**Background**

A plant moves heavy goods between fixed roller conveyors with hand trucks, which is slow and puts people between load and machine. It needs a driverless vehicle with a powered roller deck that docks end-on at a conveyor, takes a load aboard and hands it over at another station. About 100 a year are wanted. It is a middle-priced industrial product: cost counts, but not above uptime.

**Goals**

- Carry 500 kg on rigid, flat-based carriers 800 mm long and 550 mm wide.
- Take on and hand over loads at either end, within 12 s of docking.
- Accept carriers up to 30 mm off centre.
- Keep the load aboard while driving. Allow for 3000 N when a load runs into whatever holds it.
- Travel at 40 m/min and work an 8-hour shift on one charge.
- Stop for people in its path, to ISO 3691-4, with emergency stops on both sides.
- Let staff push a dead vehicle clear with its load aboard, and reach the battery without removing the deck.

**Constraints**

- The conveyors' roller tops are 430 mm above the floor; the deck must match them, empty or laden.
- At most 1200 mm long, 950 mm wide and 530 mm high; it must turn on the spot within a 1500 mm circle.
- At most 300 kg empty, and liftable by crane without its load.
- Indoors, on dry, level concrete with smooth dips and swells of up to 8 mm, but no steps.
- The routes have magnetic floor tape and RFID floor tags. Each station has an optical data link on its centreline, 70 mm above the floor.

The designer's answer:

**A load coming aboard at one end**

The hardest moment is not driving but docking. As a carrier comes over the end, much of its weight can stand on the first roller while the deck must stay level with the conveyor. I take all 500 kg on one end roller as the bound.

That decides the running gear. If the support wheels were sprung softly enough to give 8 mm, the deck would sink by millimetres as the load arrived. If drive wheels and supports were all rigid, a dip would leave the drive wheels hanging. So the chassis stands on four rigidly mounted swivel casters, and only the two drive wheels are sprung.

The end rollers lie at 457 mm from the middle and the casters at 410. With 30 mm of trail, a near caster can touch the floor at 380. The load then tips with 4905 N × 0.0772 m = 379 N m. My mass estimate without ballast is 225 kg, or 2207 N, of which the drive wheels carry 1320 N. The remaining 887 N × 0.38 m gives 337 N m, which is too little: the far casters would lift. They stay down from about 236 kg. Adding up the groups (chassis, deck and electrics 200, running gear 23, battery drawer 28, stops 5) gives 256 kg, so I expect it to hold on the flat. On an 8 mm swell, at 13 N per mm, the drive wheels carry 1320 + 2 × 8 × 13 = 1528 N, and it takes 257 kg. So a steel bar of 60 × 30 mm, 560 mm long, is screwed to the floor behind each flank. The two weigh 16 kg and bring the sum to 272 kg: (2668 − 1528) N × 0.38 m = 433 N m. The first vehicle must still be weighed, end by end, as a centre of gravity 20 mm off the middle would use up the margin. Should it come out under 270 kg, taller bars take their place: there is room for 150 mm, or 40 kg, which would bring even the 225 kg to 265 and 407 N m. Each near caster sees up to about 3100 N, or 316 kg, with the drive wheels in a dip, against its rating of 350. A carrier 30 mm off centre adds 4905 × 30 / 512 = 287 N to one of them, which makes 345 kg: too close on an estimated mass, so casters of a higher rating must be fitted.

**Grip that does not grow with the payload**

Each drive wheel sits on a 12 mm steel swing arm, pivoted 250 mm from the wheel. A coil spring 380 mm from the pivot presses it down. The spring has 4.5 mm wire and a rate of 5.6 N/mm, and is compressed from 150 to 85 mm: 65 × 5.6 = 364 N, or 553 N at the wheel. The running gear's own weight brings that to about 660 N, and to 530 N in a 10 mm dip.

At the brief's limit of 800 kg in all, braking at 0.9 m/s² takes 720 N, of which rolling drag supplies about 157 N. The tyres must give 563 N. At a friction of 0.6 they have 792 N on the flat and 636 N with both wheels in a dip. The floor's push acts 55 mm below the pivots, so braking in one direction lightens the wheels; that leaves about 700 and 560 N, and the ramp has nothing to spare in a 10 mm dip. Drag works against pulling away, so that has to be gentler.

A 1.27 N m servo through a 30:1 hub reducer gives about 34 N m at each wheel. Steady rolling takes 157 × 0.075 / 2 = 6 N m, and the braking above 21 N m. At 3000 rpm the 150 mm wheel runs at 47 m/min.

**Eleven rollers, one motor**

Rollers lie across the vehicle, so loads pass over the ends. They are 50 × 2 mm S355 tubes at 88.9 mm pitch, opened to 101.6 mm at each end to make room for a load stop. With the whole load on one tube, spread over the carrier's 550 mm, bending is 2452 N × (326.5 − 137.5) mm = 463 N m, or 133 MPa.

One long chain brushing past every sprocket would mesh with few teeth. Short 08B loops from roller to roller wrap half of each sprocket instead. The pitches are seven and eight whole links, so these loops need no tensioner. The drive chain from the gearmotor does, and the motor sits on slots for it. If a load takes a tenth of its weight to move, the rollers need 490 N × 0.025 m = 12 N m; the gearmotor gives 20 N m at 60 rpm, or 9.4 m/min.

The bearing in a sprocket head stands 36.5 mm beyond the tube. Under the bound load this puts 2452 N × 45.5 mm = 112 N m on the middle of the head's short spigot, which could walk out of a press fit. The heads are therefore welded in and the roller plated afterwards.

The guides stand 574 mm apart. Their lead-ins open to 322 mm from the centreline. On the left, though, the chain cover with its reflectors stands under them at 311.5 mm and rises above the roller tops, so a 550 mm carrier may arrive 36 mm off centre.

**Holding the load**

The free gap between the end rollers is 51.6 mm. A flap hinged at axis height and reaching 25 mm above the rollers would be 50 mm long, plus half its thickness behind the hinge: it cannot lie down there. I use an 8 mm plate that slides straight up on two rods. A crank of 15 mm throw moves it from 5 mm below the roller tops to 25 above. At both ends the crank stands at dead centre, so a foot on the plate does not turn the worm gearmotor.

With 3000 N at 440 mm above the floor and bush centres at 353 and 221, the upper bushes take 3000 × 219 / 132 = 4977 N, or 2489 N each. Seated in thin sheet, they would be crushed at the edge. Each gets a turned boss 20 mm long, where the mean pressure is 2489 / (24 × 20) = 5 MPa.

**Power, people and cables**

Between drawer floor and deck there are 164 mm. Lead-acid blocks of this capacity stand about 178 mm high, so I take a 24 V, 80 Ah lithium iron phosphate pack, 140 mm high, in a side drawer that opens 385 mm. It holds about 2050 Wh, or 256 W over eight hours. Laden rolling takes roughly 150 W from the battery and the electronics, with the brakes held open, perhaps 70 W.

A safety scanner looks out of a slot at each end. From 40 m/min the vehicle brakes in 0.25 m, 0.32 m with reaction time. In a dip the tyres may slip, so the stop field is set from the longest stop measured there, fully laden; a longer field means more needless stops. Rubber safety edges run all round. Motor leads arch freely to the swing arms; other cables pass sheet metal in grommets.

**Building a hundred a year**

Press tools or castings would not pay back. The body is laser-cut and folded sheet on a welded frame of 40 × 40 × 3 tube; round pieces are turned. Holes that must line up, such as the arm forks and stop bosses, are reamed after welding.

The chassis is welded, reamed and coated. The ballast bars, casters, running gear, electrical plate and drawer follow. The deck gets its stops, rollers and chains on the bench, is lowered on and bolted with eight M8 and two M4 screws; then the guides go on. The end panels go on last, because the deck's leads are plugged in through their openings. For a tyre change, one side's running gear comes out downward on a jack.

**Against the brief**

- Deck height: met when empty, 430 mm on rigid mounts; the casters' squash under load is to be tested.
- Size: met, 1080 × 820 × 480 mm of 1200 × 950 × 530. Turning circle: met, 1356 mm of 1500.
- Mass: met on the estimates, 225 to 256 kg, and 265 to 272 with ballast, of 300. Crane lifting: four M10 eye-bolt points; to be tested.
- 500 kg with 800 × 550 mm carriers: they fit, with 836 mm between the stops. Stability at the end-roller bound is to be tested, since it hangs on the true mass.
- Transfer: met on paper, about 8 s of 12 (6 s of rolling and two 1 s stop strokes).
- Off-centre loads: met by geometry, 36 mm, if the vehicle docks within 6 mm of the centreline; that and the sideways push are to be tested.
- 3000 N on a stop: to be tested. The bushes hold with both rods sharing, but the load pulls the plate away from its rods. The plate levers on its lower edge, 12 mm under its two screws, which take 3000 × 40 / 12 = 10 kN together. A corner hit puts most of that on one screw, close to what a countersunk M6 can bear, and the cage may then see some 225 MPa. The screws are therefore M8, with 36.6 / 20.1 = 1.8 times the section. Their 18 mm heads leave only 3 mm above and below in the plate's 24 mm foot, so the foot must be tested with a corner hit too. That hit also bends the nearer rod with 3000 × 205 / 230 × 87 mm = 233 N m at its upper bush, or 305 MPa, and its drilled flat at the yoke sees about 450. C45 may yield there, so the rods must be of a stronger steel, such as tempered 42CrMo4.
- Speed: met, 47 m/min available for 40. Eight-hour shift: to be tested.
- Floor: the drive wheels follow 10 mm. The casters do not, so over a dip three may carry the load; to be tested.
- ISO 3691-4: to be tested. Each side has a stop button, but the flanks have only contact edges. They swing out in a turn, so the safety controller caps the turning speed, low enough for a flank to stop within the edge's give; the cap has to be tested, and makes turns slower.
- Pushing a dead vehicle: a switch in the service hatch frees the brakes. It takes about 157 N plus gear drag; to be tested.
- Battery access: met, through the side drawer.
- Tape, tags and station link: sensors are fitted for each, the link at 70 mm; to be tested on site.
- Cost: not costed. Uptime: not shown; the wear lives of tyres, chains and brakes have to be worked out.

The price of this layout is fixed grip. Slopes, wet floors and steps are out: at a 3 mm step, two casters of the 800 kg vehicle need about 1390 N to climb from rest, and the tyres have 792.

**Still open**

No vehicle is released until:

- the first has been weighed, and has the ballast bars that it needs;
- its longest laden stop in a dip has been measured, and the stop field set from it;
- the turning cap has been tested;
- stronger casters and stop rods have been fitted.

design.py (build123d, millimetres) builds the pieces and their assembly, and ends with product, the parts list, where each made piece names the folder of its shop programs. Its other words: bodies: what moves as one, the first standing still; joins: how the copies of a body hold; joints: a tree, each at 0 in the pose drawn; stops: copies that meet at the end of a range; loops: pins that close a linkage; couples: gears, screws, belts and cables; rolls: how it runs on the floor; springs: their two ends; cables: drawn only; order: each copy with the way it comes from, and how far; show: about six seconds of the product at work; along: threaded on before the wire is fixed; carries: the load of its use; yearly: how many are made in a year; spec: the ratings, loads, sizes and flows of such a product; drives: what moves each axis; tools: tool points with their payload. Part 1 of 4:

FILE: design.py
"""Two-way roller-deck docking AGV for 500 kg. The control panel is at -X, the vehicle's left side at -Y."""
from functools import cache
from math import atan2, cos, degrees, pi, radians, sin, sqrt, tan

from build123d import *


LENGTH, WIDTH, HEIGHT, DOCK_Z = 1080, 820, 480, 430
CLEAR = {3: 3.4, 4: 4.5, 5: 5.5, 6: 6.6, 8: 9, 10: 11}  # ISO 273 medium clearance holes
CLINCH_HOLE, SINK = {4: 5.4, 5: 6.4}, {3: 6.8, 4: 9, 5: 11.2, 6: 13.5, 8: 18}  # for self-clinching nuts; for ISO 10642 heads
BUTTON_HOLE = 22.3  # IEC 60947-5-1 panel hole
GROMMET_HOLE, VENT_D, RIVET_NUT_HOLE = 34, 5, {5: 7, 6: 9}
EDGE_BREAK = 0.3  # brushed by hand onto the cut edges that a hand meets, on pieces too large to tumble

# Shell
BODY_X, BODY_Y, CORNER_R, SKIN = 495, 385, 25, 2
IN_X, IN_Y = BODY_X - SKIN, BODY_Y - SKIN
BASE_Z, BASE_T, SHELL_TOP = 30, 5, 366
BASE_TOP = BASE_Z + BASE_T
SLOT_X, SLOT_Z0, SLOT_Z1 = 427, 80, 123
LIGHT_X, LIGHT_Y, LIGHT_Z, LIGHT_H = 434, 297, 197, 6
ESTOP_X, START_X, BUTTON_Z, WELL_D, WELL_DEPTH = 430, -425, 310, 66, 22
HATCH_L, HATCH_H, HATCH_Z, HATCH_GAP = 507, 160, 273, 1.5
HANDLE_L, HANDLE_H, HANDLE_UP, HANDLE_CUT, HANDLE_PAN = 112, 68, 19, (88, 52), (86, 46)
HANDLE_SCREWS = [(sx * 49, HANDLE_UP + sy * 27) for sx in (-1, 1) for sy in (-1, 1)]
JAMB_X, JAMB_W, JAMB_T, JAMB_SCREW_X, JAMB_SCREW_V = 255, 34, 4, 246, (-60, 60)
LINK_Z, LINK_CUT, LINK_SCREW_Y, LINK_PILOT = 70, (14, 10), 12, 2.3

# Bumpers
BUMPER_Z, BUMPER_H = 49, 22
RAIL_H, RAIL_DEPTH, RAIL_WEB, RAIL_WALL, RAIL_MOUTH = 20, 9, 2, 1.5, 12
END_RAIL_SCREWS, SIDE_RAIL_SCREWS = (-345, -115, 115, 345), (-445, -150, 150, 445)
END_LEAD_Y, SIDE_LEAD_X, LEAD_HOLE = 64, 350, 8

# Chassis
TUBE, TUBE_WALL, TUBE_R = 40, 3, 4.5
POST_X, POST_Y, TUBE_Z = 305, IN_Y - TUBE / 2, 170
TUBE_BOTTOM, TUBE_TOP = TUBE_Z - TUBE / 2, TUBE_Z + TUBE / 2
ARM_Y, MIDDLE_TUBE_Y, TUBE_SCREW_X = 256, 46, 265
BEARER_T, END_BEARER_W, END_BEARER_T, END_BEARER_L = 8, 30, 5, 680
BRIDGE_X, BRIDGE_W, BRIDGE_L, BRIDGE_T, BRIDGE_TOP = 360, 130, 290, 3, 109
BRIDGE_GROMMET_X, BRIDGE_GROMMET_Y, BRIDGE_GROMMET_Z = 388, 60, 60
SIDE_BAY, MOTOR_BAY, CASTER_WELL = (600, 194, 343), (84, 70), 154  # length, inner and outer y; width, inner y
BALLAST, BALLAST_Y, BALLAST_SCREW_X, BALLAST_THREAD_L = (560, 30, 60), 360, 250, 14  # there is room for bars 150 high

# Drive units
WHEEL_D, WHEEL_W, WHEEL_Y, RIM_D, DRUM_D = 150, 50, 310, 126, 96
AXLE_Z = WHEEL_D / 2
RIM_AT, RIM_PCD, RIM_COUNTERBORE = WHEEL_Y - WHEEL_W / 2 - ARM_Y, 110, (10, 8)
SERVO_AT, SERVO_PCD, WHEEL_RATIO = -10, 70, 30
SERVO_SOCKETS = {"power": -86, "brake": -116, "encoder": -151}

CASTER_X, CASTER_H, CASTER_D, CASTER_TRAIL, CASTER_W, CASTER_GAP = 410, 105, 75, 30, 28, 4  # twin wheels, which roll round as the caster swivels
CASTER_PLATE, CASTER_SCREWS = (80, 110, 5), [(sx * 30, sy * 45) for sx in (-1, 1) for sy in (-1, 1)]
SEAT_T, COVER_X, COVER_W, COVER_PLAY = 8, 455, 120, 0.6  # the covers end behind the scanner's axis, and leave it its 180 degrees

# Suspension. A soft spring on each swing arm presses the drive wheel down with 660 N, and with 530 N in a dip of 10
ARM_T, ARM_R, ARM_BORE, ARM_PCD, ARM_SWING = 12, 62, 80, 102, 2.4  # the swing takes up 10 of unevenness, up or down
ARM_BACK, NOSE_X, NOSE_BOTTOM, NOSE_TOP = 100, 100, 48, 115.5
ARM_CLAMPS = [(-90, -12), (-200, -16)]  # holes by which the mill holds the arm
PIVOT_X, PIVOT_Z, EYE_R = -250, 55, 25  # low and far from the wheel, so that braking hardly alters the wheel's load
BUSH_D, BUSH_OD, BUSH_L, BUSH_FLANGE, BUSH_LIP, BUSH_PRESS, RUNNING_PLAY = 20, 24, 20, 30, 3, 0.04, 0.08  # ISO 2795 flanged bush
BOSS_D, BOSS_SEAT, BOSS_L, PIVOT_BOLT_HOLE, END_PLAY = 38, 34, 62, 12.1, 0.2
PIVOT_L, PIVOT_HEAD_SEAT, PIVOT_HEAD_L = BOSS_L + 2 * BUSH_LIP + END_PLAY, 25, 14
FORK_L, FORK_T, FORK_BEND, FORK_TIP, FORK_INSIDE = 45, 8, 10, 24, 72  # 4 wider than the arm over its bushes
FORK_Y = ARM_Y + (PIVOT_L - FORK_INSIDE) / 2
BUFFER_X, BUFFER_H = 85, 20
SPRING_WIRE, SPRING_OD, SPRING_COILS, SPRING_FREE = 4.5, 48, 9, 150  # 5.6 N/mm
SPRING_CUP_D, SPRING_CUP_BORE, SPRING_CUP_H, SPRING_CUP_FLOOR, SPRING_CUP_HOLE = 60, 52, 28, 6, 18
SPRING_SEAT_D, SPRING_SEAT_T, SPRING_SEAT_H, SPRING_PILOT_D = 50, 4, 24, 36
SPRING_X, SPRING_Z = NOSE_X + SPRING_CUP_D / 2, PIVOT_Z + SPRING_CUP_FLOOR
SPRING_L = TUBE_BOTTOM - SPRING_SEAT_T - SPRING_Z
DROOP_D, DROOP_L, DROOP_THREAD, DROOP_THREAD_L = 12, 90, 10, 16  # ISO 7379 shoulder screw
DROOP_Z = TUBE_BOTTOM - SPRING_SEAT_H - DROOP_L

# Deck
DECK_T, DECK_GAP = 3, 1
DECK_Z = SHELL_TOP - DECK_T
DECK_SCREWS = [(sx * POST_X, y) for sx in (-1, 1) for y in (-276, -90, 90, 276)]
DECK_END_SCREW = (486.5, -30)  # outside the end roller, where a driver reaches it
WEB_Y, WEB_T, FLANGE_T, GUIDE_T = 340, 5, 5, 4
WEB_L, FLANGE_Y, WEB_TOP = 2 * IN_X - 1, WEB_Y + WEB_T, HEIGHT - GUIDE_T
RIB_X, RIB_W, RIB_WALL = (-433, -152, 152, 433), 30, 2
GUIDE_Y, GUIDE_KINK_X, GUIDE_TIP_Y, SKIRT_Z = 287, 405, 322, 442
COMB_Y, COMB_JOG_X, COMB_STEP_X, COMB_SPLIT = GUIDE_Y + SKIN, 400, 460, 0.5  # the chain guard's two combs
REST_T, REST_Z0, REST_Z1, REST_PLAY, REST_EAR_X, REST_EAR_TOP = 4, 388, 412, 0.2, 480, 451
SHIM_T, SHIM_W, SHIM_TAB, AXLE_HOLE = 1, 12.8, 20, 10.4  # one at each end of an axle
STRIP_L, STRIP_W, STRIP_T, STRIP_Y, STRIP_SCREWS = 836, 40, 3, -315, (-395, -132, 132, 395)
GUIDE_SCREWS = [(158 * k, 361) for k in range(-3, 4)]
CELL_X, CELL_Y, CELL_TOP, CELL_BRACKET_W, CELL_FOOT = 311, 180, 412, 40, 27
CELL_SCREWS, CELL_FOOT_SCREWS = (-12.7, 12.7), [(18, -12), (18, 12)]
DECK_GROMMET = (262, 250)
STOP_CELL_Y, STOP_LEAD_Y = -210, -170
END_BEAM_X, END_BEAM_Z, END_SENSOR, END_SENSOR_SCREW = 487, 436, (9, 28, 7), 10  # a light beam across each end, just above the rollers
END_LEAD_AT, REFLECTOR, REFLECTOR_X = (450, 305), (12, 10, 0.5), 484.5
LIFT_POINTS = [(sx * CELL_X, sy * 250) for sx in (-1, 1) for sy in (-1, 1)]  # midway between two rollers
LIFT_D, LIFT_TOP, LIFT_THREAD_L, LIFT_BEVEL, LIFT_HOLE = 30, 412, 20, 4, 34  # M10, for DIN 580 eye bolts

# Rollers and chains
PITCH, TEETH, CHAIN_ROLLER, CHAIN_INSIDE, CHAIN_PLATE = 12.7, 14, 8.51, 7.75, 11.8  # ISO 606 08B-1
PITCH_R, TOOTH_ANGLE = PITCH / 2 / sin(pi / TEETH), 360 / TEETH
SEAT_R, SEAT_ANGLE, FLANK_R, TIP_D, TOOTH_W, TOOTH_RELIEF, HUB_D = 4.35, 124, 20, 62, 7.2, 1.65, 42  # ISO 606 tooth form
ROLLER_D, ROLLER_WALL, CHAIN_END, CUP_END = 50, 2, 290, 319  # where a tube ends, at a sprocket and at a cup
ROLLER_Z = DOCK_Z - ROLLER_D / 2
ROLLER_X = [PITCH * (7 * k + (k == 5) - (k == -5)) for k in range(-5, 6)]
ROW_Y, SPROCKET_END = (304, 325), 332
SPIGOT_D, SPIGOT_L, SPIGOT_PRESS, COLLAR_T, CUP_BORE = 46.4, 18, 0.06, 2, 28
BEARING_D, BEARING_OD, BEARING_W, BEARING_Y = 15, 35, 11, 321  # 6202
AXLE_D, AXLE_THREAD_L, CLIP_D, CLIP_GROOVE_W = 17, 23, 14.3, 1.1  # DIN 471 groove for 15
BEARING_FLOAT, JOURNAL_D, AXLE_LEAD_IN, AXLE_FLATS, AXLE_FLAT_L = 0.3, 14.98, 0.8, 13, 4
DRIVEN = (4, 5)  # the drive chain wraps these two rollers at their right ends; the loops lie under the left guide
SLEEVE_L, BEARING_PRESS, GUARD_GAP, GUARD_RETURN, DRIVE_SLOT = 23, 0.012, 1.5, 12, (170, 26)
GEARMOTOR_X, GEARMOTOR_Z = -2 * PITCH, ROLLER_Z - PITCH * sqrt(10**2 - 2**2)  # 10 and 11 pitches from the two
GEARMOTOR_Y, GEARMOTOR_SCREW, GEARMOTOR_SHAFT, TENSION = 300, 37, 15, 10
HANGER_W, HANGER_DEPTH, HANGER_Z, HANGER_T = 126, 55, 220, 5
PINION_Y, PINION_HUB, KEY_W, KEY_TOP, KEYWAY_TO, PINION_SET_Z = 307, 36, 5, 9.5, 9.8, 6  # DIN 6885 key 5 x 5

# Load stops
STOP_X, STOP_T, STOP_W, STOP_TOP, STOP_FOOT_W, STOP_Z0, STOP_Z1 = 418, 8, 180, 455, 256, 400, 424
ROD_X, ROD_Y, ROD_Z0, ROD_HOLE, ROD_D = 412, 115, 208, 32, 19.8  # the play takes up the scatter of the yoke's holes
THROW, CRANK_Z, YOKE_H, FOLLOWER_D, FOLLOWER_THREAD_L = 15, 285, 40, 16, 18
FOLLOWER_SEAT_D, FOLLOWER_SEAT_L, FOLLOWER_MOUTH_D = 6, 8.5, 7  # reamed H7 for a KR16, whose stud is plain for the first 8 of its 16
CRANK_ANGLE, YOKE_Z = 90, CRANK_Z + THROW  # raised and sunk, the crank stands at a dead centre: a weight on the stop puts no torque on the worm
CRANK_BUSH_D, CRANK_BUSH_OD, CRANK_BUSH_L, CRANK_BUSH_PRESS = 45, 50, 25, 0.08  # ISO 3547 wrapped bush
HOUSING_D, HOUSING_L, HOUSING_PCD, HOUSING_COUNTERBORE = 80, 29, 66, (10, 9)
CRANK_FACE, CRANK_FLOAT, CRANK_COLLAR_D, CRANK_BORE, CRANK_SLOT, CRANK_SLOT_DEPTH = 415, 0.3, 49, 9, (13, 5), 9
WORM_SHAFT_D, DRIVE_PIN_D, DRIVE_PIN_L, DRIVE_PIN_AT = 8, 4, 16, 11  # shaft and pin have 0.5 of play each way in the crank
CAGE_X, CAGE_TIP, CAGE_Z, CAGE_W, CAGE_T, CAGE_BEND = 380, 435, 226, 280, 5, 7.5
ROD_BOSS_D, ROD_BOSS_SEAT, ROD_BOSS_PLAY, ROD_BOSS_LEAD_IN = 35, 30, 0.4, 0.5  # the play leaves room for the radius at the shoulder
STOP_BEAM_L = 700  # takes the stop's moment to the side beams in torsion
STOP_GUARD_GAP, STOP_GUARD_TOP, STOP_RIB_T, STOP_RIB_H = 3, 417, 4, 20  # they keep fingers from under the sinking plate
WORM_SCREWS = [(u, v) for u in (-36, 16) for v in (-16, 16)]
SWITCH_Y, SWITCH_V, SWITCH_GAP = 75, (-34, 34), 2  # they see the yoke 1 before each dead centre, and the motor runs on for 0.12 s

# Control panel: u to the right and v up, from its middle
PANEL_W, PANEL_H, PANEL_Z, PANEL_LAP = 568, 202, 244, 16
PANEL_SCREWS = [(u, v) for u in (-275, -92, 92, 275) for v in (-93, 93)]
SCREEN_U, POCKET_W, POCKET_V0, POCKET_V1, SCREEN_TILT = -145, 206, -77, 81, 10
SCREEN_CUT, SCREEN_DEPTH, STRAP_SCREW_U = (192, 138), 30, 60  # 7 inch panel cut-out
GAUGE_U, GAUGE_CUT, GAUGE_SCREW_U, KEY_U = 80, (50, 26), 30, 135
PORT_AT, PORT_CUT, PORT_SCREW_V = (-8, -49), (10, 22), 16
ISOLATOR_U, RECESS_W, RECESS_DEPTH, ISOLATOR_HOLE, ISOLATOR_SCREW = 212, 70, 26, 50, 24
CHARGE_V, CHARGE_CUT, CHARGE_SCREWS = -40, (90, 24), [(u, v) for u in (-62, 62) for v in (-20, 20)]
RADIO_AT, SOUNDER_AT, INLET_AT, VENT_U, VENT_V = (-205, 50), (205, 50), (160, 50), 205, (-55, -40, -25, -10)
REAR_DEVICES = [RADIO_AT, SOUNDER_AT, INLET_AT]
RELEASE_AT = (113, 40)  # the brake release switch in the service hatch

FOAM_T, FOAM_SQUEEZED = 3, 2  # screen gasket and battery pads

# Battery drawer
KEEPER, KEEPER_Y, LATCH_PLAY, LATCH_BITE, LATCH_TRAVEL = (40, 8, 17), -376, 1.5, 7, 9
SLIDE_X, SLIDE_Y, SLIDE_Z, SLIDE_L, SLIDE_W, DRAWER_TRAVEL = 220, -178, 228, 400, 13, 385
SLIDE_SCREWS = (-122, 0, 122)
TRAY_Z, TRAY_TOP, TRAY_END, CARRIER_L, CARRIER_T, CARRIER_TIP = 197, 255, 20, 324, 3, 316
TRAY_FLOOR = TRAY_Z + SKIN
BATTERY, BATTERY_Y, CHOCK, CHOCK_PLAY = (340, 260, 140), -225, (120, 5, 20), 1
STRAP_Y, STRAP_W, STRAP_FOOT, STRAP_SCREW_X, STRAP_PAD_X = (-305, -145), 30, 204, 192, 152
PLUG_X, POLE_X, POLE_Z, GUIDE_PIN_X, PLUG_EAR_X = -130, (-15, 15), 213, 32, 50
FUSE_AT, FUSE_EAR = (-30, -45), 39

# Electrics
PLATE_X, PLATE_Y0, PLATE_Y1, PLATE_T = 280, 26, 340, 3
PLATE_TOP = TUBE_TOP + PLATE_T
PLATE_GROMMETS = [(10, 125)]
PLUG_Y, PLUG_EAR_Y, MOUNT_HOLE, MOUNT_LIP = 22, (54, 76), 11, 3
RESISTOR_AT, RESISTOR_EAR = (-258, 125), 32
BRAKE_RESISTORS_AT, BRAKE_RESISTOR_EAR = [(-75, -28), (-75, 8)], 42
STANDBY_AT, STANDBY_EAR = (-113, 258), 61
CONTACTORS_AT, CONTACTOR_EAR = [(-243, 205), (-243, 305)], 30
BLOCK_AT, BLOCK_EAR = (-160, 240), 82
ROLLER_DRIVER_AT, WHEEL_DRIVER_AT, DRIVER_EAR = (115, 272), (-165, 115), 58
CONVERTER_AT, CONVERTER_EAR = (225, 265), 60
SAFETY_AT, SAFETY_EAR = (252, 135), 55
BOARD_AT, BOARD_L, BOARD_W, BOARD_T, BOARD_UP = (140, 105), 160, 110, 1.6, 7
BOARD_HOLES, STANDOFF_HOLE = [(x, y) for x in (-75, 0, 75) for y in (-50, 50)], 4.2
BOARD_PLUGS = {name: (x, y) for y, line in {  # upright JST VH, XH and PH headers along the two long edges
    46: {"charge coil": -63, "pads": -52, "front box": -30, "rear box": 19, "safety": 43, "supply": 61},
    -47: {"screen": -62, "battery": -47, "service": -32, "drive bus": -15, "tag reader": 16, "radio": 44, "sounder": 61}}.items() for name, x in line.items()}
FIELD_BOX_X, FIELD_BOX_EAR, FIELD_PORTS = 350, 132, [16 * k for k in range(-7, 8)]
SCANNER_X, SCANNER_W, TAPE_X, TAG_X, TAG_W, TAG_EAR = 457, 50, 347, 130, 80, 48
SENSOR_PLATE, SENSOR_PLATE_T = (290, 490, 250), 3  # x0, x1, width
SENSOR_PLATE_SCREWS = [(x, y) for x in (302, 460) for y in (-113, 113)]
SCANNER_SCREWS = [(SCANNER_X + sx * 20, sy * 20) for sx in (-1, 1) for sy in (-1, 1)]
TAPE_SCREWS = [(TAPE_X, y) for y in (-75, 75)]

BOTH = (-1, 1)
CUT = Mode.SUBTRACT
UP, DOWN, PX, NX, PY, NY = (0, 0, 1), (0, 0, -1), (1, 0, 0), (-1, 0, 0), (0, 1, 0), (0, -1, 0)
ON_PLANE = (Align.CENTER, Align.CENTER, Align.MIN)


def circle_of(count, diameter, start=0):
    return [(diameter / 2 * cos(a), diameter / 2 * sin(a)) for a in (radians(start + 360 * k / count) for k in range(count))]


def ears(centre, reach, along_x=False):
    return [(centre[0] + s * reach * along_x, centre[1] + s * reach * (not along_x)) for s in BOTH]


RIM_SCREWS, ARM_SCREWS, SERVO_SCREWS = circle_of(8, RIM_PCD), circle_of(8, ARM_PCD, 22.5), circle_of(4, SERVO_PCD, 45)
GEARMOTOR_SCREWS = [(sx * GEARMOTOR_SCREW, sy * GEARMOTOR_SCREW) for sx in BOTH for sy in BOTH]
ISOLATOR_SCREWS = [(su * ISOLATOR_SCREW, sv * ISOLATOR_SCREW) for su in BOTH for sv in BOTH]
STRAP_SCREWS = [(s * STRAP_SCREW_X, y) for y in STRAP_Y for s in BOTH]
TRAY_SCREWS = ears((PLUG_X, 0), PLUG_EAR_X, True) + ears(FUSE_AT, FUSE_EAR, True)
PLUG_EARS = [p for y in PLUG_EAR_Y for p in ears((0, y), PLUG_EAR_X, True)]
PLUG_SCREWS = [(PLUG_X + x, PLUG_Y + y) for x, y in PLUG_EARS]
PLATE_SCREWS = [(s * TUBE_SCREW_X, y) for y in (MIDDLE_TUBE_Y, ARM_Y) for s in BOTH]
GEAR_SCREWS = [*ears(RESISTOR_AT, RESISTOR_EAR), *(p for c in CONTACTORS_AT for p in ears(c, CONTACTOR_EAR, True)), *ears(BLOCK_AT, BLOCK_EAR),
               *ears(ROLLER_DRIVER_AT, DRIVER_EAR), *ears(CONVERTER_AT, CONVERTER_EAR), *ears(SAFETY_AT, SAFETY_EAR), *ears(STANDBY_AT, STANDBY_EAR)]
CASTERS = [(sx * CASTER_X, sy * ARM_Y) for sx in BOTH for sy in BOTH]
BALLAST_SCREWS = [(sx * BALLAST_SCREW_X, sy * BALLAST_Y) for sx in BOTH for sy in BOTH]
HOUSING_SCREWS = circle_of(2, HOUSING_PCD, 60) + circle_of(2, HOUSING_PCD, 120)
CELLS_AT = [(s * CELL_X, CELL_Y) for s in BOTH] + [(s * (STOP_X + STOP_T / 2), s * STOP_CELL_Y) for s in BOTH]
SENSOR_LEADS = [(s * (STOP_X + STOP_T / 2), s * STOP_LEAD_Y) for s in BOTH] + ears((0, END_LEAD_AT[1]), END_LEAD_AT[0], True)
DECK_END_SCREWS = [(s * DECK_END_SCREW[0], s * DECK_END_SCREW[1]) for s in BOTH]
FLOOR_SCREWS = [*(p for s in BOTH for p in ears((WHEEL_DRIVER_AT[0], s * WHEEL_DRIVER_AT[1]), DRIVER_EAR, True)), *ears((TAG_X, 0), TAG_EAR, True),
                *(p for at in BRAKE_RESISTORS_AT for p in ears(at, BRAKE_RESISTOR_EAR, True))]
STANDOFFS = [(BOARD_AT[0] + x, BOARD_AT[1] + y) for x, y in BOARD_HOLES]


def facing(origin, out, x_dir=None):
    """A place whose z axis points along out."""
    return Plane(origin=origin, z_dir=out, x_dir=x_dir).location


def bent_section(midline, thickness, radius):
    """The section of a strip bent along midline, with that radius inside each bend."""
    points = [Vector(*p) for p in midline]
    ways = [(b - a).normalized() for a, b in zip(points, points[1:])]
    normals = [Vector(-w.Y, w.X) for w in ways]
    mitres = [normals[0], *((a + b) / (1 + a.dot(b)) for a, b in zip(normals, normals[1:])), normals[-1]]
    left, right = ([p + m * side * thickness / 2 for p, m in zip(points, mitres)] for side in (1, -1))
    with BuildSketch() as section:
        Polygon(*right, *reversed(left), align=None)
        for k in range(1, len(points) - 1):
            inner, outer = (left, right) if ways[k - 1].cross(ways[k]).Z > 0 else (right, left)
            fillet(section.vertices().sort_by_distance(inner[k])[0], radius)
            fillet(section.vertices().sort_by_distance(outer[k])[0], radius + thickness)
    return section.sketch


def both_halves(right):
    return [(-x, y) for x, y in reversed(right)] + right


def circles(points, diameter):
    """A sketch of like circles, for a pattern of holes or bosses."""
    with BuildSketch() as pattern:
        with Locations(*points):
            Circle(diameter / 2)
    return pattern.sketch


def turned(*outline):
    """The half section (radius, z) of a piece that is revolved about Z."""
    with BuildSketch(Plane.XZ) as section:
        Polygon(*outline, align=None)
    return section.sketch


TAP_DRILL, TAP_RUN_OUT = {6: 5, 10: 8.5}, 5


def drilled_depth(d, thread_length):
    """Of a blind tapped hole, to the drill's point."""
    return thread_length + TAP_RUN_OUT + TAP_DRILL[d] / 2 * tan(radians(20))


def tapped_hole(d, thread_length):
    """The half section (radius, depth) of a blind tapped hole."""
    core = TAP_DRILL[d] / 2
    return [(0, 0), (d / 2, 0), (d / 2, thread_length), (core, thread_length), (core, thread_length + TAP_RUN_OUT), (0, drilled_depth(d, thread_length))]


def tube_section(width, height, wall, radius):
    with BuildSketch() as section:
        RectangleRounded(width, height, radius)
        RectangleRounded(width - 2 * wall, height - 2 * wall, radius - wall, mode=CUT)
    return section.sketch


def cut_edges(faces):
    """The outline and windows of these faces of a sheet, without the lines between them and the holes that fittings fill."""
    edges = [edge for face in faces for edge in face.edges()]
    return ShapeList(edge for edge in edges if edges.count(edge) == 1 and not (edge.is_closed and edge.radius < WELL_D / 2 - SKIN))


def both_sides(plate):
    return plate.faces().sort_by(SortBy.AREA)[-2:]


def bent_sides(sheet):
    """The inside and outside of a bent piece: the faces with no edge that runs through the sheet."""
    return sheet.faces().filter_by(lambda face: all(abs(edge.length - SKIN) > 0.001 for edge in face.edges()))


# ---------------------------------------------------------------- chassis

def make_base_plate(brushed=True):
    length, y0, y1 = SIDE_BAY
    with BuildPart() as plate:
        with BuildSketch() as blank:
            RectangleRounded(2 * IN_X, 2 * IN_Y, CORNER_R - SKIN)
            with Locations(*CASTERS):
                Circle(CASTER_WELL / 2, mode=CUT)
            with GridLocations(0, y0 + y1, 1, 2):
                RectangleRounded(length, y1 - y0, 8, mode=CUT)
            with Locations(*[(0, s * (MOTOR_BAY[1] + y1 - 20) / 2) for s in BOTH]):
                RectangleRounded(MOTOR_BAY[0], y1 - 20 - MOTOR_BAY[1], 8, mode=CUT)
            with GridLocations(2 * TAPE_X, 0, 2, 1):
                RectangleRounded(70, 200, 8, mode=CUT)
            with GridLocations(2 * SCANNER_X, 0, 2, 1):
                RectangleRounded(SCANNER_W + 6, SCANNER_W + 22, 4, mode=CUT)
            with Locations((TAG_X, 0)):
                RectangleRounded(TAG_W + 2, TAG_W + 2, 4, mode=CUT)
            with Locations(*[(s * x, y) for s in BOTH for x, y in SENSOR_PLATE_SCREWS]):
                Circle(5 / 2, mode=CUT)
            with Locations(*BALLAST_SCREWS):
                Circle(CLEAR[6] / 2, mode=CUT)
            with Locations(*FLOOR_SCREWS):
                Circle(4 / 2, mode=CUT)
        extrude(amount=BASE_T)
        if brushed:
            chamfer(cut_edges(both_sides(plate)), EDGE_BREAK)
    return plate.part


def make_ballast_bar():
    """Helps to keep the far casters down when a load stands on an end roller. It is screwed on from under the floor."""
    with BuildPart() as bar:
        Box(*BALLAST, align=ON_PLANE)
        for x in (-BALLAST_SCREW_X, BALLAST_SCREW_X):
            revolve(turned(*[(x + r, z) for r, z in tapped_hole(6, BALLAST_THREAD_L)]), Axis((x, 0, 0), UP), mode=CUT)
    return bar.part


def make_box_bridge():
    """Carries a field box, and ties the base plate to the scanner's slot."""
    leg, top = (BRIDGE_W - BRIDGE_T) / 2, BRIDGE_TOP - BASE_TOP - BRIDGE_T / 2
    with BuildPart() as bridge:
        extrude(Plane.XZ * bent_section([(-leg, 0), (-leg, top), (leg, top), (leg, 0)], BRIDGE_T, BRIDGE_T), BRIDGE_L / 2, both=True)
        with BuildSketch(Plane.XY.offset(top)):
            with Locations(*ears((BRIDGE_GROMMET_X - BRIDGE_X, 0), BRIDGE_GROMMET_Y)):
                Circle(GROMMET_HOLE / 2)
            with Locations(*ears((FIELD_BOX_X - BRIDGE_X, 0), FIELD_BOX_EAR)):
                Circle(4 / 2)
        extrude(amount=BRIDGE_T, both=True, mode=CUT)
        extrude(Plane.YZ.offset(leg) * circles(ears((0, BRIDGE_GROMMET_Z - BASE_TOP), BRIDGE_GROMMET_Y, True), GROMMET_HOLE), BRIDGE_T, both=True, mode=CUT)
    return bridge.part


POST_L, CROSS_L, LONG_L = DECK_Z - BEARER_T - BASE_TOP, 2 * POST_Y - TUBE, 2 * POST_X - TUBE


def frame_tube(length, holes, diameter, below=()):
    """Square tube along X, with holes in its upper wall; the one below takes the buffer's rivet nut."""
    with BuildPart() as tube:
        extrude(Plane.YZ * tube_section(TUBE, TUBE, TUBE_WALL, TUBE_R), length / 2, both=True)
        extrude(circles([(x, 0) for x in holes], diameter), TUBE / 2, mode=CUT)
        for x in below:
            extrude(circles([(x, 0)], RIVET_NUT_HOLE[6]), -TUBE / 2, mode=CUT)
    return tube.part


def make_post():
    return frame_tube(POST_L, [0], VENT_D)


def make_cross_tube():
    return frame_tube(CROSS_L, [0], VENT_D)


def make_long_tube():
    return frame_tube(LONG_L, [-TUBE_SCREW_X, TUBE_SCREW_X], RIVET_NUT_HOLE[5], [BUFFER_X])


def make_deck_bearer():
    with BuildPart() as bearer:
        with BuildSketch():
            Rectangle(TUBE, 2 * IN_Y)
            with Locations(*[(0, y) for x, y in DECK_SCREWS if x > 0]):
                Circle(8 / 2, mode=CUT)
        extrude(amount=BEARER_T)
    return bearer.part


LIFT_L = LIFT_TOP - DECK_Z


def make_lifting_boss():
    """Welded to a bearer in its bevel. It reaches up through the deck, so that an eye bolt turns clear above the rollers."""
    r = LIFT_D / 2
    with BuildPart() as boss:
        revolve(turned((0, 0), (r - LIFT_BEVEL, 0), (r, LIFT_BEVEL), (r, LIFT_L - 1), (r - 1, LIFT_L), (0, LIFT_L)), Axis.Z)
        revolve(turned(*[(x, LIFT_L - z) for x, z in tapped_hole(10, LIFT_THREAD_L)]), Axis.Z, mode=CUT)
    return boss.part


END_BEARER_X = IN_X - END_BEARER_W / 2
END_BEARER_HOLE = (DECK_END_SCREW[0] - END_BEARER_X, DECK_END_SCREW[1])


def make_end_bearer():
    with BuildPart() as bearer:
        Box(END_BEARER_W, END_BEARER_L, END_BEARER_T, align=ON_PLANE)
        extrude(circles([END_BEARER_HOLE], 4), END_BEARER_T, mode=CUT)
    return bearer.part


ARM_DROP = TUBE_BOTTOM - PIVOT_Z


def make_arm_fork():
    """A U of flat bar that hangs under the frame; the origin is on the pivot. The outer leg, at +y, locates the sleeve, whose head slides in the inner one."""
    leg, web = (FORK_INSIDE + FORK_T) / 2, ARM_DROP - FORK_T / 2
    with BuildPart() as fork:
        extrude(Plane.YZ * bent_section([(-leg, -FORK_TIP), (-leg, web), (leg, web), (leg, -FORK_TIP)], FORK_T, FORK_BEND), FORK_L / 2, both=True)
        extrude(Plane.XZ * circles([(0, 0)], PIVOT_BOLT_HOLE), -FORK_INSIDE, mode=CUT)
        extrude(Plane.XZ * circles([(0, 0)], PIVOT_HEAD_SEAT), FORK_INSIDE, mode=CUT)
    return fork.part


SPRING_SEAT_PROFILE = [(SPRING_PILOT_D / 2 - 2, SPRING_SEAT_H), (SPRING_PILOT_D / 2, SPRING_SEAT_H - 2), (SPRING_PILOT_D / 2, SPRING_SEAT_T), (SPRING_SEAT_D / 2, SPRING_SEAT_T)]


def make_spring_seat():
    """Hangs under a long tube, centres the spring and takes the droop screw."""
    with BuildPart() as seat:
        revolve(turned((DROOP_THREAD / 2, SPRING_SEAT_H), *SPRING_SEAT_PROFILE, (SPRING_SEAT_D / 2, 0), (DROOP_THREAD / 2, 0)), Axis.Z)
    return seat.part


CASTER_ARM_L, CASTER_LEG_L = CASTER_X - POST_X, TUBE_BOTTOM - CASTER_H - SEAT_T


def make_caster_arm():
    """Carries a long tube on past the cross tube."""
    with BuildPart() as arm:
        extrude(tube_section(TUBE, TUBE, TUBE_WALL, TUBE_R), CASTER_ARM_L)
    return arm.part


def make_caster_leg():
    with BuildPart() as leg:
        extrude(tube_section(TUBE, TUBE, TUBE_WALL, TUBE_R), CASTER_LEG_L)
    return leg.part


def make_caster_seat():
    """All four lie on the welding table as the legs are welded to them, and so in one plane."""
    with BuildPart() as seat:
        with BuildSketch():
            RectangleRounded(*CASTER_PLATE[:2], 8)
            Circle(10 / 2, mode=CUT)  # vents the leg
            with Locations(*CASTER_SCREWS):
                Circle(8 / 2, mode=CUT)
        extrude(amount=SEAT_T)
    return seat.part


def make_slide_carrier():
    half = CARRIER_T / 2
    with BuildPart() as carrier:
        midline = [(half, TRAY_TOP - TUBE_TOP), (half, half), (CARRIER_TIP - SLIDE_X - SLIDE_W, half)]
        extrude(Plane.XZ * bent_section(midline, CARRIER_T, CARRIER_T), CARRIER_L / 2, both=True)
        extrude(Plane.YZ * circles([(y, SLIDE_Z - TUBE_TOP) for y in SLIDE_SCREWS], CLEAR[4]), CARRIER_T, mode=CUT)
    return carrier.part


def caster_notches():
    """Room for the two caster covers in the scanner's slot."""
    with BuildSketch() as notches:
        with Locations(*ears((0, 0), ARM_Y)):
            RectangleRounded(2 * (COVER_X - SLOT_X), COVER_W + COVER_PLAY, 2 * SKIN)
    return notches.sketch


def make_caster_cover():
    """Shuts the back of the scanner's slot round a caster's head. The origin is at the foot of the slot's back wall."""
    leg, web = (COVER_W - SKIN) / 2, COVER_X - SLOT_X - SKIN / 2
    with BuildPart() as cover:
        extrude(Plane.XY.offset(-SKIN) * bent_section([(-SKIN, -leg), (web, -leg), (web, leg), (-SKIN, leg)], SKIN, SKIN), SLOT_Z1 - SLOT_Z0 + 2 * SKIN)
    return cover.part


def make_slot_hood():
    """Back wall and ceiling of the scanner's slot; the origin is at the foot of the back wall."""
    depth, height, half = IN_X - SLOT_X, SLOT_Z1 - SLOT_Z0, SKIN / 2
    with BuildPart() as hood:
        extrude(Plane.XZ * bent_section([(-half, 0), (-half, height + half), (depth, height + half)], SKIN, SKIN), IN_Y, both=True)
        fillet(hood.edges().filter_by(Axis.Z).group_by(Axis.X)[-1], CORNER_R - SKIN)
        extrude(caster_notches(), height + SKIN, mode=CUT)
    return hood.part


def make_slot_floor():
    with BuildPart() as floor:
        with BuildSketch() as outline:
            with Locations((-SKIN, 0)):
                Rectangle(IN_X - SLOT_X + SKIN, 2 * IN_Y, align=(Align.MIN, Align.CENTER))
            fillet(outline.vertices().group_by(Axis.X)[-1], CORNER_R - SKIN)
            with Locations((SCANNER_X - SLOT_X, 0)):
                RectangleRounded(SCANNER_W + 2, SCANNER_W + 2, 3, mode=CUT)
        extrude(amount=-SKIN)
        extrude(caster_notches(), -SKIN, mode=CUT)
    return floor.part


def make_half_shell(brushed=True):
    """One side with its two corners and half of each end. The other half is the same piece, turned round."""
    x, y, beyond = BODY_X - SKIN / 2, BODY_Y - SKIN / 2, 20
    side = Plane.XZ.offset(-BODY_Y)
    with BuildPart() as shell:
        extrude(Plane.XY.offset(BASE_Z) * bent_section([(x, 0), (x, y), (-x, y), (-x, 0)], SKIN, CORNER_R - SKIN), SHELL_TOP - BASE_Z)
        with BuildSketch(side):  # scanner slots
            with Locations(*ears((0, (SLOT_Z0 + SLOT_Z1) / 2), BODY_X, True)):
                RectangleRounded(2 * (BODY_X - SLOT_X), SLOT_Z1 - SLOT_Z0, SKIN)
        extrude(amount=BODY_Y, mode=CUT)
        with BuildSketch(Plane.XY.offset(LIGHT_Z)):  # slits for the light strips
            with Locations(*ears((0, BODY_Y), BODY_X, True)):
                Rectangle(2 * (BODY_X - LIGHT_X), 2 * (BODY_Y - LIGHT_Y))
        extrude(amount=LIGHT_H / 2, both=True, mode=CUT)
        with BuildSketch(side):
            with Locations((0, HATCH_Z)):
                RectangleRounded(HATCH_L + 2 * HATCH_GAP, HATCH_H + 2 * HATCH_GAP, 2 + HATCH_GAP)
            with Locations((ESTOP_X, BUTTON_Z)):
                Circle(WELL_D / 2)
            with Locations((START_X, BUTTON_Z)):
                Circle(BUTTON_HOLE / 2)
            with Locations(*[(at, BUMPER_Z) for at in SIDE_RAIL_SCREWS]):
                Circle(CLINCH_HOLE[4] / 2)
            with Locations((SIDE_LEAD_X, BUMPER_Z)):
                Circle(LEAD_HOLE / 2)
        extrude(amount=SKIN, mode=CUT)
        with BuildSketch(Plane.YZ):  # both ends
            with Locations((0, PANEL_Z)):
                RectangleRounded(PANEL_W - 2 * PANEL_LAP, PANEL_H - 2 * PANEL_LAP, 2)
            with Locations((0, LINK_Z)):
                Rectangle(*LINK_CUT)
            with Locations((LINK_SCREW_Y, LINK_Z)):
                Circle(LINK_PILOT / 2)
            with Locations(*[(u, PANEL_Z + v) for u, v in PANEL_SCREWS if u > 0], *[(at, BUMPER_Z) for at in END_RAIL_SCREWS if at > 0]):
                Circle(CLINCH_HOLE[4] / 2)
        extrude(amount=BODY_X, both=True, mode=CUT)
        extrude(Plane.YZ * circles([(END_LEAD_Y, BUMPER_Z)], LEAD_HOLE), BODY_X, mode=CUT)
        if brushed:
            chamfer(cut_edges(bent_sides(shell)).filter_by_position(Axis.Y, 1, WIDTH), EDGE_BREAK)  # all but the welded butt edges
    return shell.part


def make_button_well():
    with BuildPart() as well:
        with BuildSketch():
            Circle(WELL_D / 2 + SKIN)
            Circle(WELL_D / 2, mode=CUT)
        extrude(amount=WELL_DEPTH)
    return well.part


def make_well_floor():
    with BuildPart() as floor:
        with BuildSketch():
            Circle(WELL_D / 2 + SKIN)
            Circle(BUTTON_HOLE / 2, mode=CUT)
        extrude(amount=SKIN)
    return floor.part


def make_jamb():
    with BuildPart() as jamb:
        with BuildSketch():
            RectangleRounded(JAMB_W, HATCH_H - 6, 3)
            with Locations(*[(JAMB_SCREW_X - JAMB_X, v) for v in JAMB_SCREW_V]):
                Circle(4 / 2, mode=CUT)
        extrude(amount=JAMB_T)
    return jamb.part


RAIL_INNER, RAIL_LIP = RAIL_H / 2 - RAIL_WALL, RAIL_DEPTH - RAIL_WALL
RAIL_HALF = [(RAIL_H / 2, 0), (RAIL_H / 2, RAIL_DEPTH), (RAIL_MOUTH / 2, RAIL_DEPTH), (RAIL_MOUTH / 2, RAIL_LIP), (RAIL_INNER, RAIL_LIP), (RAIL_INNER, RAIL_WEB)]
RAIL_SECTION = RAIL_HALF + [(-a, b) for a, b in reversed(RAIL_HALF)]


def bumper_rail(length, screws, lead):
    """Extruded C rail for a safety edge, along X, its back on z = 0."""
    with BuildPart() as rail:
        with BuildSketch(Plane.YZ):
            Polygon(*RAIL_SECTION, align=None)
        extrude(amount=length / 2, both=True)
        chamfer(cut_edges(rail.faces().filter_by(Axis.X)), EDGE_BREAK)
        extrude(circles([(x, 0) for x in screws], CLEAR[4]), RAIL_WEB, mode=CUT)
        extrude(circles([(lead, 0)], LEAD_HOLE), RAIL_WEB, mode=CUT)
    return rail.part


def make_end_rail():
    return bumper_rail(WIDTH, END_RAIL_SCREWS, END_LEAD_Y)


def make_side_rail():
    return bumper_rail(2 * BODY_X, SIDE_RAIL_SCREWS, -SIDE_LEAD_X)


def make_sensor_plate():
    x0, x1, width = SENSOR_PLATE
    with BuildPart() as plate:
        with BuildSketch():
            with Locations(((x0 + x1) / 2 - TAPE_X, 0)):
                RectangleRounded(x1 - x0, width, 10)
            for points, size in ((SENSOR_PLATE_SCREWS, 5), (TAPE_SCREWS, 4), (SCANNER_SCREWS, 3)):
                with Locations(*[(x - TAPE_X, y) for x, y in points]):
                    Circle(CLEAR[size] / 2, mode=CUT)
        extrude(amount=SENSOR_PLATE_T)
    return plate.part


# ---------------------------------------------------------------- drive units

def make_swing_arm(brushed=True):
    """The origin is on the wheel's axis; y is up."""
    tail = [(0, ARM_BACK), (PIVOT_X, PIVOT_Z + EYE_R), (PIVOT_X, PIVOT_Z - EYE_R), (0, PIVOT_Z - EYE_R)]
    with BuildPart() as arm:
        with BuildSketch() as outline:
            Circle(ARM_R)
            with Locations((0, -AXLE_Z)):
                Polygon(*tail, align=None)
                Polygon((0, NOSE_BOTTOM), (NOSE_X, NOSE_BOTTOM), (NOSE_X, NOSE_TOP), (0, NOSE_TOP), align=None)
            with Locations((PIVOT_X, PIVOT_Z - AXLE_Z)):
                Circle(EYE_R)
            fillet(outline.vertices().filter_by_position(Axis.X, 0.1 - ARM_R, ARM_R - 0.1), 15)
            fillet(outline.vertices().group_by(Axis.X)[-1], 3)
            Circle(ARM_BORE / 2, mode=CUT)
            with Locations((PIVOT_X, PIVOT_Z - AXLE_Z)):
                Circle(BOSS_SEAT / 2, mode=CUT)
            with Locations(*ARM_SCREWS):
                Circle(CLEAR[8] / 2, mode=CUT)
            with Locations(*ARM_CLAMPS):
                Circle(CLEAR[6] / 2, mode=CUT)
        extrude(amount=ARM_T / 2, both=True)
        chamfer(arm.faces().sort_by(Axis.Z)[-1].edges().filter_by(GeomType.CIRCLE).filter_by(lambda e: abs(e.radius - ARM_BORE / 2) < 0.1), 0.5)
        if brushed:
            chamfer([edge for side in both_sides(arm) for edge in side.outer_wire().edges()], EDGE_BREAK)
    return arm.part


def make_spring_cup():
    """Welded to the arm's nose. The droop screw passes its floor freely."""
    hole, bore, outside = SPRING_CUP_HOLE / 2, SPRING_CUP_BORE / 2, SPRING_CUP_D / 2
    with BuildPart() as cup:
        revolve(turned((hole, 0), (outside, 0), (outside, SPRING_CUP_H), (bore + 1, SPRING_CUP_H), (bore, SPRING_CUP_H - 1), (bore, SPRING_CUP_FLOOR), (hole, SPRING_CUP_FLOOR)), Axis.Z)
    return cup.part


def make_wheel_spring():
    with BuildPart() as spring:
        with BuildSketch():
            Circle(SPRING_OD / 2)
            Circle(SPRING_OD / 2 - SPRING_WIRE, mode=CUT)
        extrude(amount=SPRING_L)
    return spring.part


BOSS_END, BOSS_SEAT_R = BOSS_L / 2, (BOSS_SEAT - 0.1) / 2
BOSS_PROFILE = [(BOSS_SEAT_R - 1, BOSS_END), (BOSS_SEAT_R, BOSS_END - 1), (BOSS_SEAT_R, -ARM_T / 2), (BOSS_D / 2, -ARM_T / 2), (BOSS_D / 2, -BOSS_END)]


def make_pivot_boss():
    """Its shoulder sets the track. It is reamed for both bushes at once after welding."""
    with BuildPart() as boss:
        revolve(turned((BUSH_OD / 2, BOSS_END), *BOSS_PROFILE, (BUSH_OD / 2, -BOSS_END)), Axis.Z)
    return boss.part


PIVOT_D, PIVOT_HEAD_D = BUSH_D - RUNNING_PLAY, PIVOT_HEAD_SEAT - RUNNING_PLAY


def make_pivot_sleeve():
    """The bushes turn on it. The bolt clamps it to the fork's outer leg alone, so its shoulder sets the end play whatever the fork's width."""
    with BuildPart() as sleeve:
        Cylinder(PIVOT_D / 2, PIVOT_L)
        with Locations((0, 0, -(PIVOT_L + PIVOT_HEAD_L) / 2)):
            Cylinder(PIVOT_HEAD_D / 2, PIVOT_HEAD_L)
        rims = sleeve.edges().filter_by(GeomType.CIRCLE).sort_by(Axis.Z)
        chamfer([rims[0], rims[-1]], 1)
        chamfer(sleeve.edges().filter_by(GeomType.CIRCLE).group_by(SortBy.RADIUS)[-1].sort_by(Axis.Z)[-1], 0.5)
        Hole(PIVOT_BOLT_HOLE / 2)
    return sleeve.part


def make_adapter_ring():
    with BuildPart() as ring:
        with BuildSketch():
            Circle(RIM_D / 2)
            Circle(DRUM_D / 2, mode=CUT)
        extrude(amount=WHEEL_W)
        chamfer(ring.edges().filter_by(GeomType.CIRCLE), 1)
        with Locations(Plane.XY.offset(WHEEL_W)):
            with Locations(*RIM_SCREWS):
                CounterBoreHole(CLEAR[5] / 2, RIM_COUNTERBORE[0] / 2, RIM_COUNTERBORE[1])
    return ring.part


# ---------------------------------------------------------------- deck

DRIVE_X = sum(ROLLER_X[k] for k in DRIVEN) / 2


def make_deck_plate(brushed=True):
    with BuildPart() as plate:
        with BuildSketch():
            RectangleRounded(2 * (IN_X - DECK_GAP), 2 * (IN_Y - DECK_GAP), CORNER_R - SKIN - DECK_GAP)
            with Locations((DRIVE_X, ROW_Y[1])):  # way for the drive chain
                RectangleRounded(*DRIVE_SLOT, 5, mode=CUT)
            with Locations(*DECK_SCREWS):
                Circle(CLEAR[8] / 2, mode=CUT)
            with GridLocations(2 * ROD_X, 2 * ROD_Y, 2, 2):
                Circle(ROD_HOLE / 2, mode=CUT)
            for points, diameter in ((LIFT_POINTS, LIFT_HOLE), (SENSOR_LEADS, LEAD_HOLE), (DECK_END_SCREWS, CLEAR[4])):
                with Locations(*points):
                    Circle(diameter / 2, mode=CUT)
            with Locations(*[(u + s * x, v + y) for s, (u, v) in zip(2 * BOTH, CELLS_AT) for x, y in CELL_FOOT_SCREWS], *[(x, STRIP_Y) for x in STRIP_SCREWS]):
                Circle(3 / 2, mode=CUT)
            with Locations(*ears((0, DECK_GROMMET[1]), DECK_GROMMET[0], True)):
                Circle(GROMMET_HOLE / 2, mode=CUT)
        extrude(amount=DECK_T)
        if brushed:
            chamfer(cut_edges(both_sides(plate)), EDGE_BREAK)
    return plate.part


def make_beam_web(brushed=True):
    """The origin is on the middle roller's axis; y is up."""
    with BuildPart() as web:
        with BuildSketch():
            with Locations((0, (SHELL_TOP + WEB_TOP) / 2 - ROLLER_Z)):
                Rectangle(WEB_L, WEB_TOP - SHELL_TOP)
            with Locations(*[(x, 0) for x in ROLLER_X]):
                Circle(AXLE_HOLE / 2, mode=CUT)
        extrude(amount=WEB_T)
        if brushed:
            chamfer(cut_edges(both_sides(web)), EDGE_BREAK)
    return web.part

def make_axle_rest():
    """The flats of the axles drop into its notches, in line with their screws; the right one's ears carry the end sensors. The origin is on the middle roller's axis; y is up."""
    half, top, lead = (AXLE_FLATS + REST_PLAY) / 2, REST_Z1 - ROLLER_Z, 2
    with BuildPart() as rest:
        with BuildSketch():
            with Locations((0, top)):
                Rectangle(WEB_L, REST_Z1 - REST_Z0, align=(Align.CENTER, Align.MAX))
            with Locations(*ears((0, top), (REST_EAR_X + WEB_L / 2) / 2, True)):
                Rectangle(WEB_L / 2 - REST_EAR_X, REST_EAR_TOP - REST_Z1, align=(Align.CENTER, Align.MIN))
            with Locations((0, END_BEAM_Z - ROLLER_Z)):
                with GridLocations(2 * END_BEAM_X, 2 * END_SENSOR_SCREW, 2, 2):
                    Circle(3 / 2, mode=CUT)
            with Locations(*[(x, 0) for x in ROLLER_X]):
                Polygon(*both_halves([(half, -BEARING_D / 2), (half, top - lead), (half + lead, top)]), align=None, mode=CUT)
        extrude(amount=-REST_T)
    return rest.part


def make_axle_shim():
    """Slid into the notch behind an axle's end. The left ones are alike, which lines the sprockets up; the right ones are chosen from 0.5 to 2 to fill the gap."""
    with BuildPart() as shim:
        with BuildSketch():
            with Locations((0, -BEARING_D / 2)):
                RectangleRounded(SHIM_W, BEARING_D / 2 + SHIM_TAB, 2, align=(Align.CENTER, Align.MIN))
            Circle(AXLE_HOLE / 2, mode=CUT)
        extrude(amount=SHIM_T)
    return shim.part


def make_wear_strip():
    """Bears the slack runs of the chain loops. Its ends are mitred to the chain guard."""
    with BuildPart() as strip:
        with BuildSketch():
            Polygon(*both_halves([((STRIP_L + STRIP_W) / 2, -STRIP_W / 2), ((STRIP_L - STRIP_W) / 2, STRIP_W / 2)]), align=None)
        extrude(amount=STRIP_T)
        with Locations(*[(x, 0, STRIP_T) for x in STRIP_SCREWS]):
            CounterSinkHole(CLEAR[3] / 2, SINK[3] / 2, counter_sink_angle=90)
    return strip.part


def flange_outline():
    with BuildSketch() as outline:
        Rectangle(2 * BODY_X, BODY_Y - FLANGE_Y, align=(Align.CENTER, Align.MIN))
        fillet(outline.vertices().group_by(Axis.Y)[-1], CORNER_R)
    return outline.sketch


def make_beam_foot(brushed=True):
    with BuildPart() as foot:
        extrude(flange_outline(), FLANGE_T)
        if brushed:
            chamfer(cut_edges(both_sides(foot)).filter_by_position(Axis.Y, 1, BODY_Y), EDGE_BREAK)  # all but the welded edge
    return foot.part


def make_beam_cap(brushed=True):
    with BuildPart() as cap:
        extrude(flange_outline(), FLANGE_T)
        extrude(circles([(x, y - FLANGE_Y) for x, y in GUIDE_SCREWS], 5), FLANGE_T, mode=CUT)
        extrude(circles([(x, 30) for x in RIB_X], 6), FLANGE_T, mode=CUT)  # vents of the posts
        if brushed:
            chamfer(cut_edges(both_sides(cap)).filter_by_position(Axis.Y, 1, BODY_Y), EDGE_BREAK)  # all but the welded edge
    return cap.part


RIB_L, RIB_DEPTH, RIB_R = WEB_TOP - SHELL_TOP - 2 * FLANGE_T, BODY_Y - FLANGE_Y, 3


def make_beam_post():
    with BuildPart() as post:
        extrude(tube_section(RIB_W, RIB_DEPTH, RIB_WALL, RIB_R), RIB_L)
    return post.part


def make_guide_top(brushed=True):
    """The origin is in the middle of the guiding edge."""
    tip, back = GUIDE_TIP_Y - GUIDE_Y, BODY_Y - GUIDE_Y
    with BuildPart() as top:
        with BuildSketch() as outline:
            Polygon((-GUIDE_KINK_X, 0), (GUIDE_KINK_X, 0), (BODY_X, tip), (BODY_X, back), (-BODY_X, back), (-BODY_X, tip), align=None)
            fillet(outline.vertices().filter_by_position(Axis.Y, -1, tip + 1), 2 * SKIN)
            fillet(outline.vertices().group_by(Axis.Y)[-1], CORNER_R)
        extrude(amount=GUIDE_T)
        with Locations(*[(x, y - GUIDE_Y, GUIDE_T) for x, y in GUIDE_SCREWS]):
            CounterSinkHole(CLEAR[5] / 2, SINK[5] / 2, counter_sink_angle=90)
        if brushed:
            chamfer(cut_edges(both_sides(top)), EDGE_BREAK)
    return top.part


LEAD_IN = atan2(GUIDE_TIP_Y - GUIDE_Y, BODY_X - GUIDE_KINK_X)
KINK = (GUIDE_KINK_X - SKIN / 2 * tan(LEAD_IN / 2), SKIN / 2)  # in the middle of the sheet


def make_guide_skirt(brushed=True):
    """The guiding face with its lead-ins and a leg at each end; it hangs from z = 0."""
    tip = (BODY_X - SKIN / 2, KINK[1] + (BODY_X - SKIN / 2 - KINK[0]) * tan(LEAD_IN))
    with BuildPart() as skirt:
        extrude(bent_section(both_halves([KINK, tip, (tip[0], FLANGE_Y - GUIDE_Y - 0.5)]), SKIN, SKIN), SHELL_TOP + 1 - WEB_TOP)
        with BuildSketch(Plane.YZ):
            with Locations((tip[1] + 4, SKIRT_Z - WEB_TOP)):
                Rectangle(BODY_Y, HEIGHT, align=(Align.MAX, Align.MAX))
        extrude(amount=BODY_X, both=True, mode=CUT)
        if brushed:
            chamfer(cut_edges(bent_sides(skirt)), EDGE_BREAK)
    return skirt.part


NOTCH_R = ROLLER_D / 2 + GUARD_GAP


def roller_notches(places, open_to):
    """Notches that hug half of each roller, and are open upward (1) or downward (-1)."""
    with BuildSketch(Plane.XZ) as notches:
        with Locations(*[(x, ROLLER_Z + open_to * ROLLER_D) for x in places]):
            SlotCenterToCenter(2 * ROLLER_D, 2 * NOTCH_R, rotation=90)
    return notches.sketch


def comb_plan():
    """The line of both combs: behind the left guide's skirt, and stepped back round the end rollers' sleeves."""
    front, back, end = COMB_Y + SKIN / 2, CHAIN_END + SLEEVE_L, BODY_X - SKIN / 2
    return bent_section(both_halves([(COMB_JOG_X, front), (COMB_JOG_X + back - front, back), (end, back), (end, back + GUARD_RETURN)]), SKIN, SKIN)


def make_chain_guard(brushed=True):
    """The lower comb, which stands on the deck and reaches up to the rollers' axes. The origin is the vehicle's."""
    with BuildPart() as guard:
        extrude(Plane.XY.offset(SHELL_TOP) * comb_plan(), ROLLER_Z - SHELL_TOP)
        with BuildSketch(Plane.XY.offset(SHELL_TOP)):  # the ends clear the shell's upper edge
            with Locations(*ears((0, CHAIN_END + SLEEVE_L), BODY_X, True)):
                Rectangle(2 * (BODY_X - IN_X + 2 * SKIN + DECK_GAP), 4 * GUARD_RETURN)
        extrude(amount=DECK_GAP, mode=CUT)
        extrude(roller_notches(ROLLER_X, 1), -BODY_Y, mode=CUT)
        if brushed:
            chamfer(cut_edges(bent_sides(guard)), EDGE_BREAK)
    return guard.part


def make_chain_skirt(brushed=True):
    """The upper comb, which hangs from the left guide. With the lower one it leaves 1.5 round each roller."""
    with BuildPart() as skirt:
        extrude(Plane.XY.offset(WEB_TOP) * comb_plan(), ROLLER_Z + COMB_SPLIT - WEB_TOP)
        with BuildSketch(Plane.XY.offset(SKIRT_Z - COMB_SPLIT)):  # the ends pass under the lead-ins
            with Locations(*ears((0, WEB_Y), BODY_X, True)):
                Rectangle(2 * (BODY_X - COMB_STEP_X), BODY_Y)
        extrude(amount=ROLLER_D, mode=CUT)
        extrude(roller_notches(ROLLER_X, -1), -BODY_Y, mode=CUT)
        if brushed:
            chamfer(cut_edges(bent_sides(skirt)), EDGE_BREAK)
    return skirt.part


GUARD_HALF, GUARD_Y = DRIVE_SLOT[0] / 2 + 4, ROW_Y[1] - DRIVE_SLOT[1] / 2
DRIVE_NOTCHES = [ROLLER_X[k] - DRIVE_X for k in DRIVEN]


def make_drive_guard():
    """Stands round the drive chain, and carries the chain's pull from the deck to the beam. The origin is on the floor, under the inner face."""
    with BuildPart() as guard:
        extrude(Plane.XY.offset(SHELL_TOP) * bent_section(both_halves([(GUARD_HALF, -SKIN / 2), (GUARD_HALF, WEB_Y - REST_T - GUARD_Y)]), SKIN, SKIN), WEB_TOP - 1 - SHELL_TOP)
        extrude(roller_notches(DRIVE_NOTCHES, 1), SKIN, mode=CUT)
    return guard.part


def make_guard_lip():
    """Hangs from the right guide, just inside the drive guard, and shuts its notches down to the rollers' axes. The origin is on the floor."""
    with BuildPart() as lip:
        with BuildSketch(Plane.XZ):
            with Locations((0, ROLLER_Z)):
                Rectangle(2 * (GUARD_HALF - 2 * SKIN), WEB_TOP - ROLLER_Z, align=(Align.CENTER, Align.MIN))
        extrude(amount=-SKIN)
        extrude(roller_notches(DRIVE_NOTCHES, -1), -SKIN, mode=CUT)
    return lip.part


def make_latch_keeper():
    with BuildPart() as keeper:
        Box(*KEEPER, align=ON_PLANE)
    return keeper.part


def make_motor_hanger():
    """The origin is on the gearmotor's axis, in its flange face; y is up."""
    leg, half = (HANGER_W - HANGER_T) / 2, HANGER_T / 2
    with BuildPart() as hanger:
        section = bent_section([(-leg, -HANGER_DEPTH), (-leg, half), (leg, half), (leg, -HANGER_DEPTH)], HANGER_T, HANGER_T)
        extrude(Plane.XZ.offset(GEARMOTOR_Z - DECK_Z) * section, DECK_Z - HANGER_Z, dir=NY)
        with BuildSketch():  # slots that tension the chain
            SlotCenterToCenter(TENSION, 42, rotation=90)
            with Locations(*GEARMOTOR_SCREWS):
                SlotCenterToCenter(TENSION, CLEAR[8], rotation=90)
        extrude(amount=HANGER_T, mode=CUT)
    return hanger.part


def make_photocell_bracket():
    x, half = -5.5 - DECK_T / 2, DECK_T / 2
    with BuildPart() as bracket:
        extrude(Plane.XZ * bent_section([(x, CELL_TOP - SHELL_TOP - 2), (x, half), (CELL_FOOT - 3, half)], DECK_T, DECK_T), CELL_BRACKET_W / 2, both=True)
        extrude(circles(CELL_FOOT_SCREWS, CLEAR[3]), DECK_T, mode=CUT)
        extrude(Plane.YZ * circles([(y, CELL_TOP - SHELL_TOP - 12) for y in CELL_SCREWS], 3), x - half, mode=CUT)
    return bracket.part


# ---------------------------------------------------------------- rollers

ROLLER_L, DRIVEN_L = CHAIN_END + CUP_END, 2 * CHAIN_END
SPIGOT_R, SEAT_BORE_R = (SPIGOT_D + SPIGOT_PRESS) / 2, (BEARING_OD - BEARING_PRESS) / 2


def roller_tube(length):
    end, seat = length / 2, SPIGOT_D / 2
    mouth = [(ROLLER_D / 2, end), (seat + 0.5, end), (seat, end - 0.5), (seat, end - SPIGOT_L - 2), (ROLLER_D / 2 - ROLLER_WALL, end - SPIGOT_L - 3)]
    with BuildPart() as tube:
        revolve(turned(*mouth, *[(r, -z) for r, z in reversed(mouth)]), Axis.Z)
    return tube.part


def make_roller_tube():
    return roller_tube(ROLLER_L)


def make_driven_tube():
    return roller_tube(DRIVEN_L)


def roller_head(collar, end, *outside):
    """What cup and sprocket share: the spigot below z = 0, the collar above it, and the bearing seat."""
    return turned((CUP_BORE / 2, -SPIGOT_L), (SPIGOT_R - 0.5, -SPIGOT_L), (SPIGOT_R, 1.5 - SPIGOT_L), (SPIGOT_R, 0), (ROLLER_D / 2, 0), (ROLLER_D / 2, collar), *outside,
                  (SEAT_BORE_R + 0.5, end), (SEAT_BORE_R, end - 0.5), (SEAT_BORE_R, end - BEARING_W), (CUP_BORE / 2, end - BEARING_W))
